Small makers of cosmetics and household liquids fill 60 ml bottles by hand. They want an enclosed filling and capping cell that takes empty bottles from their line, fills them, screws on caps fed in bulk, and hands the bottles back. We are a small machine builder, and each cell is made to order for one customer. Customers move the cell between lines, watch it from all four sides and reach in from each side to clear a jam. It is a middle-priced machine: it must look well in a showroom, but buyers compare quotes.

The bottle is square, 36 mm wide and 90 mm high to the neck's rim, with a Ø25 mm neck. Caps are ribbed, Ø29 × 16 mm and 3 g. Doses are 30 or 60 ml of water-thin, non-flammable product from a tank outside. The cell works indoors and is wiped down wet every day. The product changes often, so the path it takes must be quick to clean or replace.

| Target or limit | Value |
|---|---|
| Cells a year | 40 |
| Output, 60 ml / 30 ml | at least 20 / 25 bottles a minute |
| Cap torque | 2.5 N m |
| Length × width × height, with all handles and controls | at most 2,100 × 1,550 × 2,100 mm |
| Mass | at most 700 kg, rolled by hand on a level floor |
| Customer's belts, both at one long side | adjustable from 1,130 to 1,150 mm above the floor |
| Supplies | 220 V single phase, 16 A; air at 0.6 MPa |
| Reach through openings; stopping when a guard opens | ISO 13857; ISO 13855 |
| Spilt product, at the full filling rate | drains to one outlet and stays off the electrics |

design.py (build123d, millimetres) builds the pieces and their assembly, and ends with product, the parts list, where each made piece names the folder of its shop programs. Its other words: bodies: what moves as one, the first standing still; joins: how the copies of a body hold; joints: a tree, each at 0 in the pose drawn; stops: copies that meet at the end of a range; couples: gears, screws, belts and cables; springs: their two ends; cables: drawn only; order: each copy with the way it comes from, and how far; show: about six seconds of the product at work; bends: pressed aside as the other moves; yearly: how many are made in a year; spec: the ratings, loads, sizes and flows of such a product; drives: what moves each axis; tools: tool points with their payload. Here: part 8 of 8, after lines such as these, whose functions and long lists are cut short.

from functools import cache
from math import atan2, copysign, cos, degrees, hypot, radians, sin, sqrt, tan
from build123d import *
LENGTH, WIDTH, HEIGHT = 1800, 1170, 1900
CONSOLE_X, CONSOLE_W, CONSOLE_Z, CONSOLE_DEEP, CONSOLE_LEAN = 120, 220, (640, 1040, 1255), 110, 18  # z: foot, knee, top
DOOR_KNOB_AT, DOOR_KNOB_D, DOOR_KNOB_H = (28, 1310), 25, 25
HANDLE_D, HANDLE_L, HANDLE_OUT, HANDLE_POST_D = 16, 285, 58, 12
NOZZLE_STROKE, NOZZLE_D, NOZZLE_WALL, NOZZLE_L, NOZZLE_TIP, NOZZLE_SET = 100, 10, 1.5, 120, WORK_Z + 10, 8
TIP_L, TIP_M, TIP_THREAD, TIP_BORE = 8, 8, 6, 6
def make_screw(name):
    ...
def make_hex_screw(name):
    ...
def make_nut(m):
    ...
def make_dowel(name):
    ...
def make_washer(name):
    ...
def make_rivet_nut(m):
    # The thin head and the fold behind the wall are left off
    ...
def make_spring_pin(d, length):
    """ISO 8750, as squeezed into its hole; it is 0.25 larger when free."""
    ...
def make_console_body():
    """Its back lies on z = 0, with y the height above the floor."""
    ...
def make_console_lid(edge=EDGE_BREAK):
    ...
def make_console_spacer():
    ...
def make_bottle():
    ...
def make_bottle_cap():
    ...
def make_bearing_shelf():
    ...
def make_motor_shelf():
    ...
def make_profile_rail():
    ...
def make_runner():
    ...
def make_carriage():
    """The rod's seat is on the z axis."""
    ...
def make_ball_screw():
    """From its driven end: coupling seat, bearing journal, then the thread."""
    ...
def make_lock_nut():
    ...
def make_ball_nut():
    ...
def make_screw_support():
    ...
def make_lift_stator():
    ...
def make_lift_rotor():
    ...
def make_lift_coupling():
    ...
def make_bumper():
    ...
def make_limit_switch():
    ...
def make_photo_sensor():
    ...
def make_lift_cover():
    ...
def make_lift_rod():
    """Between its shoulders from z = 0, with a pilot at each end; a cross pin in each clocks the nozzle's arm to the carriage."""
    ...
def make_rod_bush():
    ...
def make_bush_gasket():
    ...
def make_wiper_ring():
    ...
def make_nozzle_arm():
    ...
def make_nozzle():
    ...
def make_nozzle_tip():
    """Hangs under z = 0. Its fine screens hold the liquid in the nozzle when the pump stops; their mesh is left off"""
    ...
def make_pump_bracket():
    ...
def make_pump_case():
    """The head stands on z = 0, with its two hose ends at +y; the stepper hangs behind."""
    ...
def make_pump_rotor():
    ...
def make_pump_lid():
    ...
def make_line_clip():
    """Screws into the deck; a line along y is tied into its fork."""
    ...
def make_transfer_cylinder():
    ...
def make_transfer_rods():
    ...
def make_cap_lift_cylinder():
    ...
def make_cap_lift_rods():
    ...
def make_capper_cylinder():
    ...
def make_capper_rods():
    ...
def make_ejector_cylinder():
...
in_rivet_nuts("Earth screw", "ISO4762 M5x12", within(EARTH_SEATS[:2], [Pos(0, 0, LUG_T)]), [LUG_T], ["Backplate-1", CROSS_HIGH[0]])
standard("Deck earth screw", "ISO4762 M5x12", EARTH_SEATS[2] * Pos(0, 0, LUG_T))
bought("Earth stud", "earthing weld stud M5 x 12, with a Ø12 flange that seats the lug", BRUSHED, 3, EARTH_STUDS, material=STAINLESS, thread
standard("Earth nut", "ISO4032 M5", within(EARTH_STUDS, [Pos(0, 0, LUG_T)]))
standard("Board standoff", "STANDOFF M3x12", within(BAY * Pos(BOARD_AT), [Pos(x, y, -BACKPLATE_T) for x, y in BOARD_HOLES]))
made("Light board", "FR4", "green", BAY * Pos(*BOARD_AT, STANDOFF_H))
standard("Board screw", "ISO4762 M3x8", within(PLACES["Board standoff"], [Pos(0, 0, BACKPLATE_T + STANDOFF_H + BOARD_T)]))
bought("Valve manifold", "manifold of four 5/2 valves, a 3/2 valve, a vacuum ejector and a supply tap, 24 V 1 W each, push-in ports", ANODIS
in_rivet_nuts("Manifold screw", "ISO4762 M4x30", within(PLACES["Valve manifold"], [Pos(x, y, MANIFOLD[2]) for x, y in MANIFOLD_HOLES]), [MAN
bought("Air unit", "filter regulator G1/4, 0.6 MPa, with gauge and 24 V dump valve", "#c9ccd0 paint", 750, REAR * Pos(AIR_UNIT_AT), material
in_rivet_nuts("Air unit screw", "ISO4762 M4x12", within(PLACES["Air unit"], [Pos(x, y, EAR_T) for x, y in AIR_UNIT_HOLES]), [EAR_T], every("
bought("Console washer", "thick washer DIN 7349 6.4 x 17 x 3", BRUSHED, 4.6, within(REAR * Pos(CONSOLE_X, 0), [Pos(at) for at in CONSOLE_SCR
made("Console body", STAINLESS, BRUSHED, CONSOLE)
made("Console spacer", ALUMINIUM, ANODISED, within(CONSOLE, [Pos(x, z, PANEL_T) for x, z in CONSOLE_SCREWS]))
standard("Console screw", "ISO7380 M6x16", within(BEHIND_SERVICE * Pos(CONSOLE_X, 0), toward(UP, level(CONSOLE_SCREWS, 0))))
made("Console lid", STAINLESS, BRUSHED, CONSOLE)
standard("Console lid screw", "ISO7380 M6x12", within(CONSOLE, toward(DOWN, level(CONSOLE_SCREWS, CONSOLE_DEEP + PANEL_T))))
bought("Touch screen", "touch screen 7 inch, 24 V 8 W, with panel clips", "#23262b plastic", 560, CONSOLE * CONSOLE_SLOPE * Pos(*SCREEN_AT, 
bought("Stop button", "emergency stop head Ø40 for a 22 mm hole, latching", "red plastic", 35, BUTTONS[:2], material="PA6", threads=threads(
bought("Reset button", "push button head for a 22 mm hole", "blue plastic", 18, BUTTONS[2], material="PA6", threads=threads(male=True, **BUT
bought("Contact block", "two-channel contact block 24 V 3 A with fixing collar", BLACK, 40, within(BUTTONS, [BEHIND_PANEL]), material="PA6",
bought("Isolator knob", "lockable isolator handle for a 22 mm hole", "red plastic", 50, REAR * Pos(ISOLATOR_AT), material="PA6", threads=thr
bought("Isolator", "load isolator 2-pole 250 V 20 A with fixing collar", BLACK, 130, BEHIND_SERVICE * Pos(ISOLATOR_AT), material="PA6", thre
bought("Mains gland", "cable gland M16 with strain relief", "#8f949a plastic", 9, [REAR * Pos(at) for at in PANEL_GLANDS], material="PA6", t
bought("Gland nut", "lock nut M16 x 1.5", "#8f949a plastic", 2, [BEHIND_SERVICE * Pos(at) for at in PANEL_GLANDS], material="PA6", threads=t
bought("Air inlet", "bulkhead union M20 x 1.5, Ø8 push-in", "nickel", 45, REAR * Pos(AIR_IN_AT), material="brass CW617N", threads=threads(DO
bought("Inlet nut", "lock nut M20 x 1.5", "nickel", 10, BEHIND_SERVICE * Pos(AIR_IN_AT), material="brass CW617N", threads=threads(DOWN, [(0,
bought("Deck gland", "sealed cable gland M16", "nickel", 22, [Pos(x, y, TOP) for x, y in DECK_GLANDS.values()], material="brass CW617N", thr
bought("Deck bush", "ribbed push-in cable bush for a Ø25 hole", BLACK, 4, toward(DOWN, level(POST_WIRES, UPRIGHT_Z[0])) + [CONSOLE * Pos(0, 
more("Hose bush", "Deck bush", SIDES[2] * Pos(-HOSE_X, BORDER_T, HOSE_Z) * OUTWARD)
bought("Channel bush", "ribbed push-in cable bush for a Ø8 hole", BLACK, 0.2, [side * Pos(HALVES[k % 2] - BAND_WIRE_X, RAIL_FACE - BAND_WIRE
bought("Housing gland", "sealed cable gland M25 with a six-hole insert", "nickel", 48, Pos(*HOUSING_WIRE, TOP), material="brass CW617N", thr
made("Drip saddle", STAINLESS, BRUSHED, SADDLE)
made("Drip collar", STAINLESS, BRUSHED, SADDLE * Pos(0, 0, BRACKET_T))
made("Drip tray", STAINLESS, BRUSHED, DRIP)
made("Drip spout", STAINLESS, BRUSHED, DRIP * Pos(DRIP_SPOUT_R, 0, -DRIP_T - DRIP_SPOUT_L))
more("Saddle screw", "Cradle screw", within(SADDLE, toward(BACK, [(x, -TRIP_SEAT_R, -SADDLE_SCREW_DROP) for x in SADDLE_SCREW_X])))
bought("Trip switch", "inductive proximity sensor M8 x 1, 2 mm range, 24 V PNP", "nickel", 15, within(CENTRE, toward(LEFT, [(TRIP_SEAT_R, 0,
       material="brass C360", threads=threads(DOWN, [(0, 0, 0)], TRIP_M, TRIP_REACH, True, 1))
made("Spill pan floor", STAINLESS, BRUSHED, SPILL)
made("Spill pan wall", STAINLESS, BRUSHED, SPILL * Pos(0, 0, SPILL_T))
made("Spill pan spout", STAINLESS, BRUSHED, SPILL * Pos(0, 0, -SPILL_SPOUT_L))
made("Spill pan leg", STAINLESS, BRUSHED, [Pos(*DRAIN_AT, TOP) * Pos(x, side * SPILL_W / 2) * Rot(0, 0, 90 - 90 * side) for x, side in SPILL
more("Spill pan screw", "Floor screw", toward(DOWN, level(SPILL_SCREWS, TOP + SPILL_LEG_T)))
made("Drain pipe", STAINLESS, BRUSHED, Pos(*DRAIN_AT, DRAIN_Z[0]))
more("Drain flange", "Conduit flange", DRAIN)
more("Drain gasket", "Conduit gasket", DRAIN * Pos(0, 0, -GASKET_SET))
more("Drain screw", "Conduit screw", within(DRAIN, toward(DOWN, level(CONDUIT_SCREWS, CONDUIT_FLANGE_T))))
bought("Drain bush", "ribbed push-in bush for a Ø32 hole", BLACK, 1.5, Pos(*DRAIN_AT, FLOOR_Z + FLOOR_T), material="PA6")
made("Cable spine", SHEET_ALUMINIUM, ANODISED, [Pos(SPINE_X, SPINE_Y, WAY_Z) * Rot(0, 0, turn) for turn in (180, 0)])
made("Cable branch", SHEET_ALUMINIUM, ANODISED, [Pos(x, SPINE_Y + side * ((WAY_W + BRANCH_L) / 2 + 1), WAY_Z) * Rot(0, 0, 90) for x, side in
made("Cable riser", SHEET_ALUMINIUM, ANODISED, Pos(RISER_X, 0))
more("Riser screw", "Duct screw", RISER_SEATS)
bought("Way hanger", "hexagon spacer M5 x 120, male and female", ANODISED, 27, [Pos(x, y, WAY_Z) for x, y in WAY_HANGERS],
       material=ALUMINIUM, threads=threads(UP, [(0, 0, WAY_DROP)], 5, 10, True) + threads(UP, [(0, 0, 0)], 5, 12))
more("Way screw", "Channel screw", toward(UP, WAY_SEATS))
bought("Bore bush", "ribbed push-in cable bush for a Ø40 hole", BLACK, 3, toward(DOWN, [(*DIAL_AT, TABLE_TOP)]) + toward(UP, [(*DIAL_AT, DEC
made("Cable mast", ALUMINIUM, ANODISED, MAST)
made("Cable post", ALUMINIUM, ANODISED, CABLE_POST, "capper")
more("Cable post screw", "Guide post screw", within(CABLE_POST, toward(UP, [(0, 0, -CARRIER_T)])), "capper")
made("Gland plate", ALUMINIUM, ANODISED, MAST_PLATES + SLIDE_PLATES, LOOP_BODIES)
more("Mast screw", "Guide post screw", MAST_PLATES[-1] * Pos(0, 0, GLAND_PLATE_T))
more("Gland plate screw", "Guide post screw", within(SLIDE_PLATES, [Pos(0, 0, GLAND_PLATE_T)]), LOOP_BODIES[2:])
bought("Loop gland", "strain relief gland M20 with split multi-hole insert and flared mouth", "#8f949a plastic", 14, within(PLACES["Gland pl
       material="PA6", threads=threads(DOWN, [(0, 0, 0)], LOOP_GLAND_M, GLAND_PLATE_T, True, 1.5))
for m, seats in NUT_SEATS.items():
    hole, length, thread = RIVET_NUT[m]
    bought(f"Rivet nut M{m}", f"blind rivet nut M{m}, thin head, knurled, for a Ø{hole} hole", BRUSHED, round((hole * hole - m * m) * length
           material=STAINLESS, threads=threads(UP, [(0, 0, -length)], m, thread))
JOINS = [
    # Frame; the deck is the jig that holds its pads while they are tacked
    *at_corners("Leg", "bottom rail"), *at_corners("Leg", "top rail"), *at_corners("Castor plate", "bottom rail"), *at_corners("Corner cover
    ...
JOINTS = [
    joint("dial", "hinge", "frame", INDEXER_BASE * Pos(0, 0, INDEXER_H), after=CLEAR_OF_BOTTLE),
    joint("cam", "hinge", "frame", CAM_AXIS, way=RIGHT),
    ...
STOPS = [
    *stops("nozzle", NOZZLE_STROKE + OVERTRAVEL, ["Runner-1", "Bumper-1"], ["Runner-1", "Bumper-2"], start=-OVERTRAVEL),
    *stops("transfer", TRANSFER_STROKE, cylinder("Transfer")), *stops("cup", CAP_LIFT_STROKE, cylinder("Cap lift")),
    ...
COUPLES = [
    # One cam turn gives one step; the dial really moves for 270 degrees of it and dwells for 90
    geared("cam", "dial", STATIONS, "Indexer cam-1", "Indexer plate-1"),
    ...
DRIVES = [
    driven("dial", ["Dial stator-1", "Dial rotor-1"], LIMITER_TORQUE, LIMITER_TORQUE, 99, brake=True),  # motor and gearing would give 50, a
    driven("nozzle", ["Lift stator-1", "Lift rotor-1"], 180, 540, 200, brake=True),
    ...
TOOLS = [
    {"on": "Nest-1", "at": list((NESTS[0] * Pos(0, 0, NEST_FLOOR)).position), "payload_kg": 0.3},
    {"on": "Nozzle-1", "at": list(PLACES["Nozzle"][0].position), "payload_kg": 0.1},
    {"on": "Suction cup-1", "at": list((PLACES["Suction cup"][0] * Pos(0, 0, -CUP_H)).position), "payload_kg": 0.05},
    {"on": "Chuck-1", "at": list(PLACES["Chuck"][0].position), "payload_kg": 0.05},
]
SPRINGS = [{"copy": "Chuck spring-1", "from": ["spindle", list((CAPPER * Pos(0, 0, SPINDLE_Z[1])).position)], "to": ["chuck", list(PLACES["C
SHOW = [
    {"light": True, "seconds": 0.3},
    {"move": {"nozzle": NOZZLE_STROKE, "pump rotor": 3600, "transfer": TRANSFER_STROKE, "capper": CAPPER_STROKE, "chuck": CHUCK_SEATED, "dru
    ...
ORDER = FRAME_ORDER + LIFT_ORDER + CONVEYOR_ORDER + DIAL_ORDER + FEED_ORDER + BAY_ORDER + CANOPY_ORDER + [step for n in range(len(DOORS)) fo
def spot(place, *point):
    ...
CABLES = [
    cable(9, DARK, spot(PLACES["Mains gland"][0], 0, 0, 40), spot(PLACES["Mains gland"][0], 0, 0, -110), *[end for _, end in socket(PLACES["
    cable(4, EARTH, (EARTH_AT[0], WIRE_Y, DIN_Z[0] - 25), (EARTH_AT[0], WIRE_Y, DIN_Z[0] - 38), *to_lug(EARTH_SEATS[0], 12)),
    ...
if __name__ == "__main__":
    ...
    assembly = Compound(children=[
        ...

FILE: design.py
        *[at * make_screw("ISO4762 M6x30") for at in PLACES["Lift plate screw"]],  # Lift plate screw
        *[at * make_profile_rail() for at in PLACES["Profile rail"]],  # Profile rail
        *[at * make_runner() for at in PLACES["Runner"]],  # Runner
        *[at * make_screw("ISO4762 M4x20") for at in PLACES["Rail screw"]],  # Rail screw
        *[at * make_bumper() for at in PLACES["Bumper"]],  # Bumper
        *[at * make_limit_switch() for at in PLACES["Limit switch"]],  # Limit switch
        *[at * make_screw("ISO4762 M3x20") for at in PLACES["Limit screw"]],  # Limit screw
        *[at * make_carriage() for at in PLACES["Carriage"]],  # Carriage
        *[at * make_screw("ISO4762 M4x40") for at in PLACES["Carriage screw"]],  # Carriage screw
        *[at * make_bearing_shelf() for at in PLACES["Bearing shelf"]],  # Bearing shelf
        *[at * make_motor_shelf() for at in PLACES["Motor shelf"]],  # Motor shelf
        *[at * make_screw("ISO4762 M5x25") for at in PLACES["Lift shelf screw"]],  # Lift shelf screw
        *[at * make_ball_screw() for at in PLACES["Ball screw"]],  # Ball screw
        *[at * make_ball_nut() for at in PLACES["Ball nut"]],  # Ball nut
        *[at * make_screw_support() for at in PLACES["Screw support"]],  # Screw support
        *[at * make_lock_nut() for at in PLACES["Lock nut"]],  # Lock nut
        *[at * make_screw("ISO4762 M4x20") for at in PLACES["Ball nut screw"]],  # Ball nut screw
        *[at * make_screw("ISO4762 M4x20") for at in PLACES["Support screw"]],  # Support screw
        *[at * make_lift_coupling() for at in PLACES["Lift coupling"]],  # Lift coupling
        *[at * make_screw("ISO4762 M3x8") for at in PLACES["Lift clamp screw"]],  # Lift clamp screw
        *[at * make_lift_stator() for at in PLACES["Lift stator"]],  # Lift stator
        *[at * make_lift_rotor() for at in PLACES["Lift rotor"]],  # Lift rotor
        *[at * make_screw("ISO4762 M4x16") for at in PLACES["Lift servo screw"]],  # Lift servo screw
        *[at * make_lift_cover() for at in PLACES["Lift cover"]],  # Lift cover
        *[at * make_screw("ISO7380 M4x8") for at in PLACES["Lift cover screw"]],  # Lift cover screw
        *[at * make_bush_gasket() for at in PLACES["Bush gasket"]],  # Bush gasket
        *[at * make_rod_bush() for at in PLACES["Rod bush"]],  # Rod bush
        *[at * make_wiper_ring() for at in PLACES["Wiper ring"]],  # Wiper ring
        *[at * make_washer("Bush") for at in PLACES["Bush washer"]],  # Bush washer
        *[at * make_screw("ISO4762 M4x20") for at in PLACES["Bush screw"]],  # Bush screw
        *[at * make_lift_rod() for at in PLACES["Lift rod"]],  # Lift rod
        *[at * make_nozzle_arm() for at in PLACES["Nozzle arm"]],  # Nozzle arm
        *[at * make_spring_pin(4, 28) for at in PLACES["Rod pin"]],  # Rod pin
        *[at * make_nozzle() for at in PLACES["Nozzle"]],  # Nozzle
        *[at * make_nozzle_tip() for at in PLACES["Nozzle tip"]],  # Nozzle tip
        *[at * make_screw("ISO4026 M4x8") for at in PLACES["Nozzle set screw"]],  # Nozzle set screw
        *[at * make_pump_bracket() for at in PLACES["Pump bracket"]],  # Pump bracket
        *[at * make_screw("ISO4762 M6x16") for at in PLACES["Pump bracket screw"]],  # Pump bracket screw
        *[at * make_pump_case() for at in PLACES["Pump case"]],  # Pump case
        *[at * make_pump_rotor() for at in PLACES["Pump rotor"]],  # Pump rotor
        *[at * make_pump_lid() for at in PLACES["Pump lid"]],  # Pump lid
        *[at * make_screw("ISO4762 M4x16") for at in PLACES["Pump screw"]],  # Pump screw
        *[at * make_line_clip() for at in PLACES["Line clip"]],  # Line clip
        *[at * make_station_column() for at in PLACES["Station column"]],  # Station column
        *[at * make_head_plate() for at in PLACES["Head plate"]],  # Head plate
        *[at * make_screw("ISO10642 M8x25") for at in PLACES["Head plate screw"]],  # Head plate screw
        *[at * make_transfer_cylinder() for at in PLACES["Transfer cylinder"]],  # Transfer cylinder
        *[at * make_transfer_rods() for at in PLACES["Transfer rods"]],  # Transfer rods
        *[at * make_screw("ISO4762 M4x40") for at in PLACES["Transfer screw"]],  # Transfer screw
        *[at * make_lift_adapter() for at in PLACES["Lift adapter"]],  # Lift adapter
        *[at * make_screw("ISO4762 M5x16") for at in PLACES["Adapter screw"]],  # Adapter screw
        *[at * make_cap_lift_cylinder() for at in PLACES["Cap lift cylinder"]],  # Cap lift cylinder
        *[at * make_cap_lift_rods() for at in PLACES["Cap lift rods"]],  # Cap lift rods
        *[at * make_screw("ISO4762 M4x40") for at in PLACES["Cap lift screw"]],  # Cap lift screw
        *[at * make_cup_arm() for at in PLACES["Cup arm"]],  # Cup arm
        *[at * make_screw("ISO4762 M5x16") for at in PLACES["Cup arm screw"]],  # Cup arm screw
        *[at * make_cup_holder() for at in PLACES["Cup holder"]],  # Cup holder
        *[at * make_suction_cup() for at in PLACES["Suction cup"]],  # Suction cup
        *[at * make_ejector_spacer() for at in PLACES["Ejector spacer"]],  # Ejector spacer
        *[at * make_ejector_cylinder() for at in PLACES["Ejector cylinder"]],  # Ejector cylinder
        *[at * make_ejector_rods() for at in PLACES["Ejector rods"]],  # Ejector rods
        *[at * make_screw("ISO4762 M4x50") for at in PLACES["Ejector screw"]],  # Ejector screw
        *[at * make_pusher() for at in PLACES["Pusher"]],  # Pusher
        *[at * make_washer("Pusher") for at in PLACES["Pusher washer"]],  # Pusher washer
        *[at * make_screw("ISO7380 M5x12") for at in PLACES["Pusher screw"]],  # Pusher screw
        *[at * make_sensor_bracket() for at in PLACES["Sensor bracket"]],  # Sensor bracket
        *[at * make_screw("ISO4762 M4x12") for at in PLACES["Sensor bracket screw"]],  # Sensor bracket screw
        *[at * make_photo_sensor() for at in PLACES["Photo sensor"]],  # Photo sensor
        *[at * make_screw("ISO4762 M3x14") for at in PLACES["Photo sensor screw"]],  # Photo sensor screw
        *[at * make_capper_cylinder() for at in PLACES["Capper cylinder"]],  # Capper cylinder
        *[at * make_capper_rods() for at in PLACES["Capper rods"]],  # Capper rods
        *[at * make_screw("ISO10642 M6x20") for at in PLACES["Capper base screw"]],  # Capper base screw
        *[at * make_capper_carrier() for at in PLACES["Capper carrier"]],  # Capper carrier
        *[at * make_capper_riser() for at in PLACES["Capper riser"]],  # Capper riser
        *[at * make_screw("ISO4762 M6x40") for at in PLACES["Carrier screw"]],  # Carrier screw
        *[at * make_spindle_housing() for at in PLACES["Spindle housing"]],  # Spindle housing
        *[at * make_spindle() for at in PLACES["Spindle"]],  # Spindle
        *[at * make_spindle_inner_ring() for at in PLACES["Spindle inner ring"]],  # Spindle inner ring
        *[at * make_spindle_outer_ring() for at in PLACES["Spindle outer ring"]],  # Spindle outer ring
        *[at * make_spindle_spacer() for at in PLACES["Spindle spacer"]],  # Spindle spacer
        *[at * make_outer_spacer() for at in PLACES["Outer spacer"]],  # Outer spacer
        *[at * make_shaft_circlip() for at in PLACES["Shaft circlip"]],  # Shaft circlip
        *[at * make_bore_circlip() for at in PLACES["Bore circlip"]],  # Bore circlip
        *[at * make_spindle_coupling() for at in PLACES["Spindle coupling"]],  # Spindle coupling
        *[at * make_screw("ISO4762 M3x8") for at in PLACES["Spindle clamp screw"]],  # Spindle clamp screw
        *[at * make_capper_gearbox() for at in PLACES["Capper gearbox"]],  # Capper gearbox
        *[at * make_planet_carrier() for at in PLACES["Planet carrier"]],  # Planet carrier
        *[at * make_capper_stator() for at in PLACES["Capper stator"]],  # Capper stator
        *[at * make_capper_rotor() for at in PLACES["Capper rotor"]],  # Capper rotor
        *[at * make_screw("ISO4762 M5x80") for at in PLACES["Gearbox screw"]],  # Gearbox screw
        *[at * make_chuck() for at in PLACES["Chuck"]],  # Chuck
        *[at * make_chuck_liner() for at in PLACES["Chuck liner"]],  # Chuck liner
        *[at * make_screw("ISO4026 M4x5") for at in PLACES["Liner set screw"]],  # Liner set screw
        *[at * make_chuck_spring() for at in PLACES["Chuck spring"]],  # Chuck spring
        *[at * make_dowel("ISO2338 4x22") for at in PLACES["Drive pin"]],  # Drive pin
        *[at * make_feeder_base() for at in PLACES["Feeder base"]],  # Feeder base
        *[at * make_feeder_foot() for at in PLACES["Feeder foot"]],  # Feeder foot
        *[at * make_spring_pack() for at in PLACES["Spring pack"]],  # Spring pack
        *[at * make_feeder_magnet() for at in PLACES["Feeder magnet"]],  # Feeder magnet
        *[at * make_feeder_armature() for at in PLACES["Feeder armature"]],  # Feeder armature
        *[at * make_feeder_cover() for at in PLACES["Feeder cover"]],  # Feeder cover
        *[at * make_screw("ISO4762 M8x25") for at in PLACES["Feeder foot screw"]],  # Feeder foot screw
        *[at * make_bowl_wall() for at in PLACES["Bowl wall"]],  # Bowl wall
        *[at * make_bowl_floor() for at in PLACES["Bowl floor"]],  # Bowl floor
        *[at * make_bowl_spiral() for at in PLACES["Bowl spiral"]],  # Bowl spiral
        *[at * make_bowl_outlet() for at in PLACES["Bowl outlet"]],  # Bowl outlet
        *[at * make_bowl_chute() for at in PLACES["Bowl chute"]],  # Bowl chute
        *[at * make_bowl_wiper() for at in PLACES["Bowl wiper"]],  # Bowl wiper
        *[at * make_blow_pipe() for at in PLACES["Blow pipe"]],  # Blow pipe
        *[at * make_bowl_cone() for at in PLACES["Bowl cone"]],  # Bowl cone
        *[at * make_screw("ISO4762 M12x35") for at in PLACES["Bowl bolt"]],  # Bowl bolt
        *[at * make_feeder_housing() for at in PLACES["Feeder housing"]],  # Feeder housing
        *[at * make_housing_foot_bar() for at in PLACES["Housing foot bar"]],  # Housing foot bar
        *[at * make_screw("ISO4762 M6x20") for at in PLACES["Housing foot screw"]],  # Housing foot screw
        *[at * make_housing_spacer() for at in PLACES["Housing spacer"]],  # Housing spacer
        *[at * make_feeder_controller() for at in PLACES["Feeder controller"]],  # Feeder controller
        *[at * make_screw("ISO7380 M4x8") for at in PLACES["Housing screw"]],  # Housing screw
        *[at * make_housing_cover() for at in PLACES["Housing cover"]],  # Housing cover
        *[at * make_screw("ISO7380 M4x8") for at in PLACES["Housing cover screw"]],  # Housing cover screw
        *[at * make_conduit() for at in PLACES["Conduit"]],  # Conduit
        *[at * make_conduit_flange() for at in PLACES["Conduit flange"]],  # Conduit flange
        *[at * make_conduit_gasket() for at in PLACES["Conduit gasket"]],  # Conduit gasket
        *[at * make_screw("ISO4762 M4x16") for at in PLACES["Conduit screw"]],  # Conduit screw
        *[at * make_column_foot() for at in PLACES["Column foot"]],  # Column foot
        *[at * make_screw("ISO4762 M5x20") for at in PLACES["Foot screw"]],  # Foot screw
        *[at * make_screw("ISO4026 M6x8") for at in PLACES["Foot set screw"]],  # Foot set screw
        *[at * make_track_stand() for at in PLACES["Track stand"]],  # Track stand
        *[at * make_screw("ISO4762 M6x30") for at in PLACES["Stand screw"]],  # Stand screw
        *[at * make_track_shelf() for at in PLACES["Track shelf"]],  # Track shelf
        *[at * make_screw("ISO4762 M4x20") for at in PLACES["Track shelf screw"]],  # Track shelf screw
        *[at * make_vibrator_base() for at in PLACES["Vibrator base"]],  # Vibrator base
        *[at * make_vibrator_top() for at in PLACES["Vibrator top"]],  # Vibrator top
        *[at * make_screw("ISO4762 M6x20") for at in PLACES["Track vibrator screw"]],  # Track vibrator screw
        *[at * make_cap_track() for at in PLACES["Cap track"]],  # Cap track
        *[at * make_screw("ISO4762 M5x16") for at in PLACES["Track screw"]],  # Track screw
        *[at * make_beam_column() for at in PLACES["Beam column"]],  # Beam column
        *[at * make_jet_valve() for at in PLACES["Jet valve"]],  # Jet valve
        *[at * make_beam_block() for at in PLACES["Beam block"]],  # Beam block
        *[at * make_screw("ISO4026 M8x40") for at in PLACES["Jack screw"]],  # Jack screw
        *[at * make_screw("ISO4026 M6x8") for at in PLACES["Block set screw"]],  # Block set screw
        *[at * make_beam() for at in PLACES["Beam"]],  # Beam
        *[at * make_track_guard() for at in PLACES["Track guard"]],  # Track guard
        *[at * make_screw("ISO4762 M4x20") for at in PLACES["Guard screw"]],  # Guard screw
        *[at * make_escapement() for at in PLACES["Escapement"]],  # Escapement
        *[at * make_screw("ISO4762 M6x70") for at in PLACES["Block screw"]],  # Block screw
        *[at * make_beam_strut() for at in PLACES["Beam strut"]],  # Beam strut
        *[at * make_screw("ISO7380 M5x16") for at in PLACES["Strut screw"]],  # Strut screw
        *[at * make_fibre_amplifier() for at in PLACES["Fibre amplifier"]],  # Fibre amplifier
        *[at * make_fibre_head() for at in PLACES["Fibre head"]],  # Fibre head
        *[at * make_screw("ISO4762 M3x20") for at in PLACES["Amplifier screw"]],  # Amplifier screw
        *[at * make_tray_stand() for at in PLACES["Tray stand"]],  # Tray stand
        *[at * make_screw("ISO4762 M6x12") for at in PLACES["Tray vibrator screw"]],  # Tray vibrator screw
        *[at * make_screw("ISO4026 M6x40") for at in PLACES["Tray stand screw"]],  # Tray stand screw
        *[at * make_nut(6) for at in PLACES["Tray stand nut"]],  # Tray stand nut
        *[at * make_infeed_tray() for at in PLACES["Infeed tray"]],  # Infeed tray
        *[at * make_queue_sensor() for at in PLACES["Queue sensor"]],  # Queue sensor
        *[at * make_screw("ISO10642 M5x16") for at in PLACES["Tray screw"]],  # Tray screw
        *[at * make_conveyor_foot() for at in PLACES["Conveyor foot"]],  # Conveyor foot
        *[at * make_screw("ISO4762 M6x30") for at in PLACES["Conveyor foot screw"]],  # Conveyor foot screw
        *[at * make_conveyor_cradle() for at in PLACES["Conveyor cradle"]],  # Conveyor cradle
        *[at * make_star_knob() for at in PLACES["Star knob"]],  # Star knob
        *[at * make_jack_lug() for at in PLACES["Jack lug"]],  # Jack lug
        *[at * make_screw("ISO4026 M6x45") for at in PLACES["Conveyor jack screw"]],  # Conveyor jack screw
        *[at * make_washer("Cradle clamp") for at in PLACES["Cradle clamp washer"]],  # Cradle clamp washer
        *[at * make_hex_screw("ISO4017 M8x20") for at in PLACES["Cradle clamp screw"]],  # Cradle clamp screw
        *[at * make_conveyor_sole() for at in PLACES["Conveyor sole"]],  # Conveyor sole
        *[at * make_screw("ISO4762 M6x14") for at in PLACES["Cradle screw"]],  # Cradle screw
        *[at * make_side_rail() for at in PLACES["Side rail"]],  # Side rail
        *[at * make_screw("ISO10642 M5x25") for at in PLACES["Sole screw"]],  # Sole screw
        *[at * make_belt_bed() for at in PLACES["Belt bed"]],  # Belt bed
        *[at * make_screw("ISO7380 M5x25") for at in PLACES["Bed screw"]],  # Bed screw
        *[at * make_drum_stator() for at in PLACES["Drum stator"]],  # Drum stator
        *[at * make_drum_shell() for at in PLACES["Drum shell"]],  # Drum shell
        *[at * make_drum_nut() for at in PLACES["Drum nut"]],  # Drum nut
        *[at * make_idler() for at in PLACES["Idler"]],  # Idler
        *[at * make_idler_shaft() for at in PLACES["Idler shaft"]],  # Idler shaft
        *[at * make_idler_inner_ring() for at in PLACES["Idler inner ring"]],  # Idler inner ring
        *[at * make_idler_outer_ring() for at in PLACES["Idler outer ring"]],  # Idler outer ring
        *[at * make_idler_spacer() for at in PLACES["Idler spacer"]],  # Idler spacer
        *[at * make_washer("Idler") for at in PLACES["Idler washer"]],  # Idler washer

        *[at * make_belt() for at in PLACES["Belt"]],  # Belt
        *[at * make_tension_plate() for at in PLACES["Tension plate"]],  # Tension plate
        *[at * make_screw("ISO4762 M6x30") for at in PLACES["Idler screw"]],  # Idler screw
        *[at * make_screw("ISO7380 M5x16") for at in PLACES["Tension screw"]],  # Tension screw
        *[at * make_take_up_block() for at in PLACES["Take up block"]],  # Take up block
        *[at * make_end_cover() for at in PLACES["End cover"]],  # End cover
        *[at * make_screw("ISO7380 M4x10") for at in PLACES["End cover screw"]],  # End cover screw
        *[at * make_dead_plate() for at in PLACES["Dead plate"]],  # Dead plate
        *[at * make_screw("ISO7380 M4x10") for at in PLACES["Dead plate screw"]],  # Dead plate screw
        *[at * make_outfeed_plate() for at in PLACES["Outfeed plate"]],  # Outfeed plate
        *[at * make_outfeed_frame() for at in PLACES["Outfeed frame"]],  # Outfeed frame
        *[at * make_outfeed_nose() for at in PLACES["Outfeed nose"]],  # Outfeed nose
        *[at * make_outfeed_drum() for at in PLACES["Outfeed drum"]],  # Outfeed drum
        *[at * make_outfeed_belt() for at in PLACES["Outfeed belt"]],  # Outfeed belt
        *[at * make_guide_spacer() for at in PLACES["Guide spacer"]],  # Guide spacer
        *[at * make_belt_guide() for at in PLACES["Belt guide"]],  # Belt guide
        *[at * make_washer("Belt guide") for at in PLACES["Belt guide washer"]],  # Belt guide washer
        *[at * make_screw("ISO7380 M4x25") for at in PLACES["Belt guide screw"]],  # Belt guide screw
        *[at * make_bottle() for at in PLACES["Bottle"]],  # Bottle
        *[at * make_bottle_cap() for at in PLACES["Bottle cap"]],  # Bottle cap
        *[at * make_backplate() for at in PLACES["Backplate"]],  # Backplate
        *[at * make_bay_divider() for at in PLACES["Bay divider"]],  # Bay divider
        *[at * make_air_plate() for at in PLACES["Air plate"]],  # Air plate
        *[at * make_bay_shim() for at in PLACES["Bay shim"]],  # Bay shim
        *[at * make_screw("ISO4762 M5x16") for at in PLACES["Bay screw"]],  # Bay screw
        *[at * make_din_rail() for at in PLACES["Din rail"]],  # Din rail
        *[at * make_screw("ISO7380 M4x10") for at in PLACES["Din rail screw"]],  # Din rail screw
        *[at * make_cable_duct() for at in PLACES["Cable duct"]],  # Cable duct
        *[at * make_screw("ISO7380 M4x12") for at in PLACES["Duct screw"]],  # Duct screw
        *[at * make_mains_terminals() for at in PLACES["Mains terminals"]],  # Mains terminals
        *[at * make_main_breaker() for at in PLACES["Main breaker"]],  # Main breaker
        *[at * make_contactor() for at in PLACES["Contactor"]],  # Contactor
        *[at * make_power_supply() for at in PLACES["Power supply"]],  # Power supply
        *[at * make_fuse_terminals() for at in PLACES["Fuse terminals"]],  # Fuse terminals
        *[at * make_controller() for at in PLACES["Controller"]],  # Controller
        *[at * make_safety_relay() for at in PLACES["Safety relay"]],  # Safety relay
        *[at * make_signal_terminals() for at in PLACES["Signal terminals"]],  # Signal terminals
        *[at * make_mains_filter() for at in PLACES["Mains filter"]],  # Mains filter
        *[at * make_inverter() for at in PLACES["Inverter"]],  # Inverter
        *[at * make_servo_drive() for at in PLACES["Servo drive"]],  # Servo drive
        *[at * make_screw("ISO4762 M4x12") for at in PLACES["Drive screw"]],  # Drive screw
        *[at * make_edge_trim() for at in PLACES["Edge trim"]],  # Edge trim
        *[at * make_earth_lug() for at in PLACES["Earth lug"]],  # Earth lug
        *[at * make_screw("ISO4762 M5x12") for at in PLACES["Earth screw"]],  # Earth screw
        *[at * make_screw("ISO4762 M5x12") for at in PLACES["Deck earth screw"]],  # Deck earth screw
        *[at * make_earth_stud() for at in PLACES["Earth stud"]],  # Earth stud
        *[at * make_nut(5) for at in PLACES["Earth nut"]],  # Earth nut
        *[at * make_board_standoff() for at in PLACES["Board standoff"]],  # Board standoff
        *[at * make_light_board() for at in PLACES["Light board"]],  # Light board
        *[at * make_screw("ISO4762 M3x8") for at in PLACES["Board screw"]],  # Board screw
        *[at * make_valve_manifold() for at in PLACES["Valve manifold"]],  # Valve manifold
        *[at * make_screw("ISO4762 M4x30") for at in PLACES["Manifold screw"]],  # Manifold screw
        *[at * make_air_unit() for at in PLACES["Air unit"]],  # Air unit
        *[at * make_screw("ISO4762 M4x12") for at in PLACES["Air unit screw"]],  # Air unit screw
        *[at * make_washer("Console") for at in PLACES["Console washer"]],  # Console washer
        *[at * make_console_body() for at in PLACES["Console body"]],  # Console body
        *[at * make_console_spacer() for at in PLACES["Console spacer"]],  # Console spacer
        *[at * make_screw("ISO7380 M6x16") for at in PLACES["Console screw"]],  # Console screw
        *[at * make_console_lid() for at in PLACES["Console lid"]],  # Console lid
        *[at * make_screw("ISO7380 M6x12") for at in PLACES["Console lid screw"]],  # Console lid screw
        *[at * make_touch_screen() for at in PLACES["Touch screen"]],  # Touch screen
        *[at * make_stop_button() for at in PLACES["Stop button"]],  # Stop button
        *[at * make_reset_button() for at in PLACES["Reset button"]],  # Reset button
        *[at * make_contact_block() for at in PLACES["Contact block"]],  # Contact block
        *[at * make_isolator_knob() for at in PLACES["Isolator knob"]],  # Isolator knob
        *[at * make_isolator() for at in PLACES["Isolator"]],  # Isolator
        *[at * make_mains_gland() for at in PLACES["Mains gland"]],  # Mains gland
        *[at * make_gland_nut() for at in PLACES["Gland nut"]],  # Gland nut
        *[at * make_air_inlet() for at in PLACES["Air inlet"]],  # Air inlet
        *[at * make_inlet_nut() for at in PLACES["Inlet nut"]],  # Inlet nut
        *[at * make_deck_gland() for at in PLACES["Deck gland"]],  # Deck gland
        *[at * make_deck_bush() for at in PLACES["Deck bush"]],  # Deck bush
        *[at * make_channel_bush() for at in PLACES["Channel bush"]],  # Channel bush
        *[at * make_housing_gland() for at in PLACES["Housing gland"]],  # Housing gland
        *[at * make_cable_spine() for at in PLACES["Cable spine"]],  # Cable spine
        *[at * make_cable_branch() for at in PLACES["Cable branch"]],  # Cable branch
        *[at * make_cable_riser() for at in PLACES["Cable riser"]],  # Cable riser
        *[at * make_way_hanger() for at in PLACES["Way hanger"]],  # Way hanger
        *[at * make_bore_bush() for at in PLACES["Bore bush"]],  # Bore bush
        *[at * make_cable_mast() for at in PLACES["Cable mast"]],  # Cable mast
        *[at * make_cable_post() for at in PLACES["Cable post"]],  # Cable post
        *[at * make_gland_plate() for at in PLACES["Gland plate"]],  # Gland plate
        *[at * make_loop_gland() for at in PLACES["Loop gland"]],  # Loop gland
        *[at * make_rivet_nut(4) for at in PLACES["Rivet nut M4"]],  # Rivet nut M4
        *[at * make_rivet_nut(5) for at in PLACES["Rivet nut M5"]],  # Rivet nut M5
        *[at * make_rivet_nut(6) for at in PLACES["Rivet nut M6"]],  # Rivet nut M6
    ])

product = {
    "name": "Enclosed rotary filling and capping cell",
    "yearly": 40,
    "pieces": PIECES,
    "bodies": BODIES,
    "joins": JOINS,
    "joints": JOINTS,
    "stops": STOPS,
    "couples": COUPLES,
    "springs": SPRINGS,
    "bends": [["Suction cup-1", "Bottle cap-2"]],  # the bellows gives as it presses on a cap
    "drives": DRIVES,
    "tools": TOOLS,
    # Supply rails
    #   220 V, 16 A: rear gland, isolator, terminals, breaker, filter; then the 24 V supply, the inverter and both servo drives, which stay on, and through both contactors the feeder controller.
    #   24 V, 20 A: supply, 2 x 4 mm2, fused terminals. Load and fuse of each way: controller, touch screen, safety relay and contactor coils 2.5 of 4 A; sensors and valves 1.5 of 2.5 A;
    #     light board 5 of 8 A; fan 0.8 of 1.6 A; and through both contactors the pump 4 of 6.3 A and the two drum motors 3 of 4 A.
    #   Air, 0.6 MPa: filter regulator with dump valve outside the service panel, inlet, manifold.
    #   Earth: rear gland, terminals; a lead each to backplate, frame, deck, the five panels and the feeder's housing, and a core in every 220 V cable.
    #   Product: an outside tank, through the rear pane, pump, nozzle. Spills: drip tray, spill pan, drain pipe.
    # Loads
    #   Dial motor 1.4 A and its brake: inverter, 7 x 1 mm2. Dwell switch and the limiter's trip switch: signal terminals; a trip brakes the motor and holds every station.
    #   Lift servo 3 A peak and its brake: servo drive 1, 6 x 0.5 mm2; encoder: the same drive. Limit switches: signal terminals.
    #   Capper servo 5.8 A peak: servo drive 2, 4 x 0.75 mm2; encoder: the same drive; both rise through the indexer and up the mast.
    #   Four cylinders, the cup and the bowl's selector jet: manifold, whose coils the controller drives. Rod lock: the manifold's supply tap.
    #   Reed switches, queue: signal terminals.
    #   Bowl, track and tray magnets: feeder controller, 3 x 0.75 mm2; their amplitudes and the jet's pulse are trimmed from the touch screen, with the doors shut.
    #   Pump and both drum motors: their own drivers, fed and commanded through the terminals.
    #   Both stop buttons, the two port switches and the eight door switches, in series with an end plug in the last: safety relay. It takes the torque off the inverter and both servo drives, whose brakes
    #     then close, and drops both contactors and the dump valve. Dial and nozzle stand in about 0.12 s; a hand needs 0.18 s to the nests (ISO 13855). Reset button: safety relay.
    #   Band, post and lamp strips: the three channels of the light board. Fan: fused terminals.
    "cables": CABLES,
    "order": ORDER,
    "show": SHOW,
    "spec": {"size": [LENGTH + HANDLE_OUT + HANDLE_D / 2 + DOOR_KNOB_H, WIDTH + HANDLE_OUT + HANDLE_D / 2 + CONSOLE_DEEP + 32, HEIGHT], "grams": 555000, "volts": 220, "watts": 1500,
             "flows": [{"of": "water", "bar": 1, "in": list(spot(PLACES["Nozzle"][0], 0, 0, NOZZLE_L - 2)), "out": list(spot(PLACES["Nozzle tip"][0], 0, 0, 2 - TIP_L)), "bore": TIP_BORE}]},
}
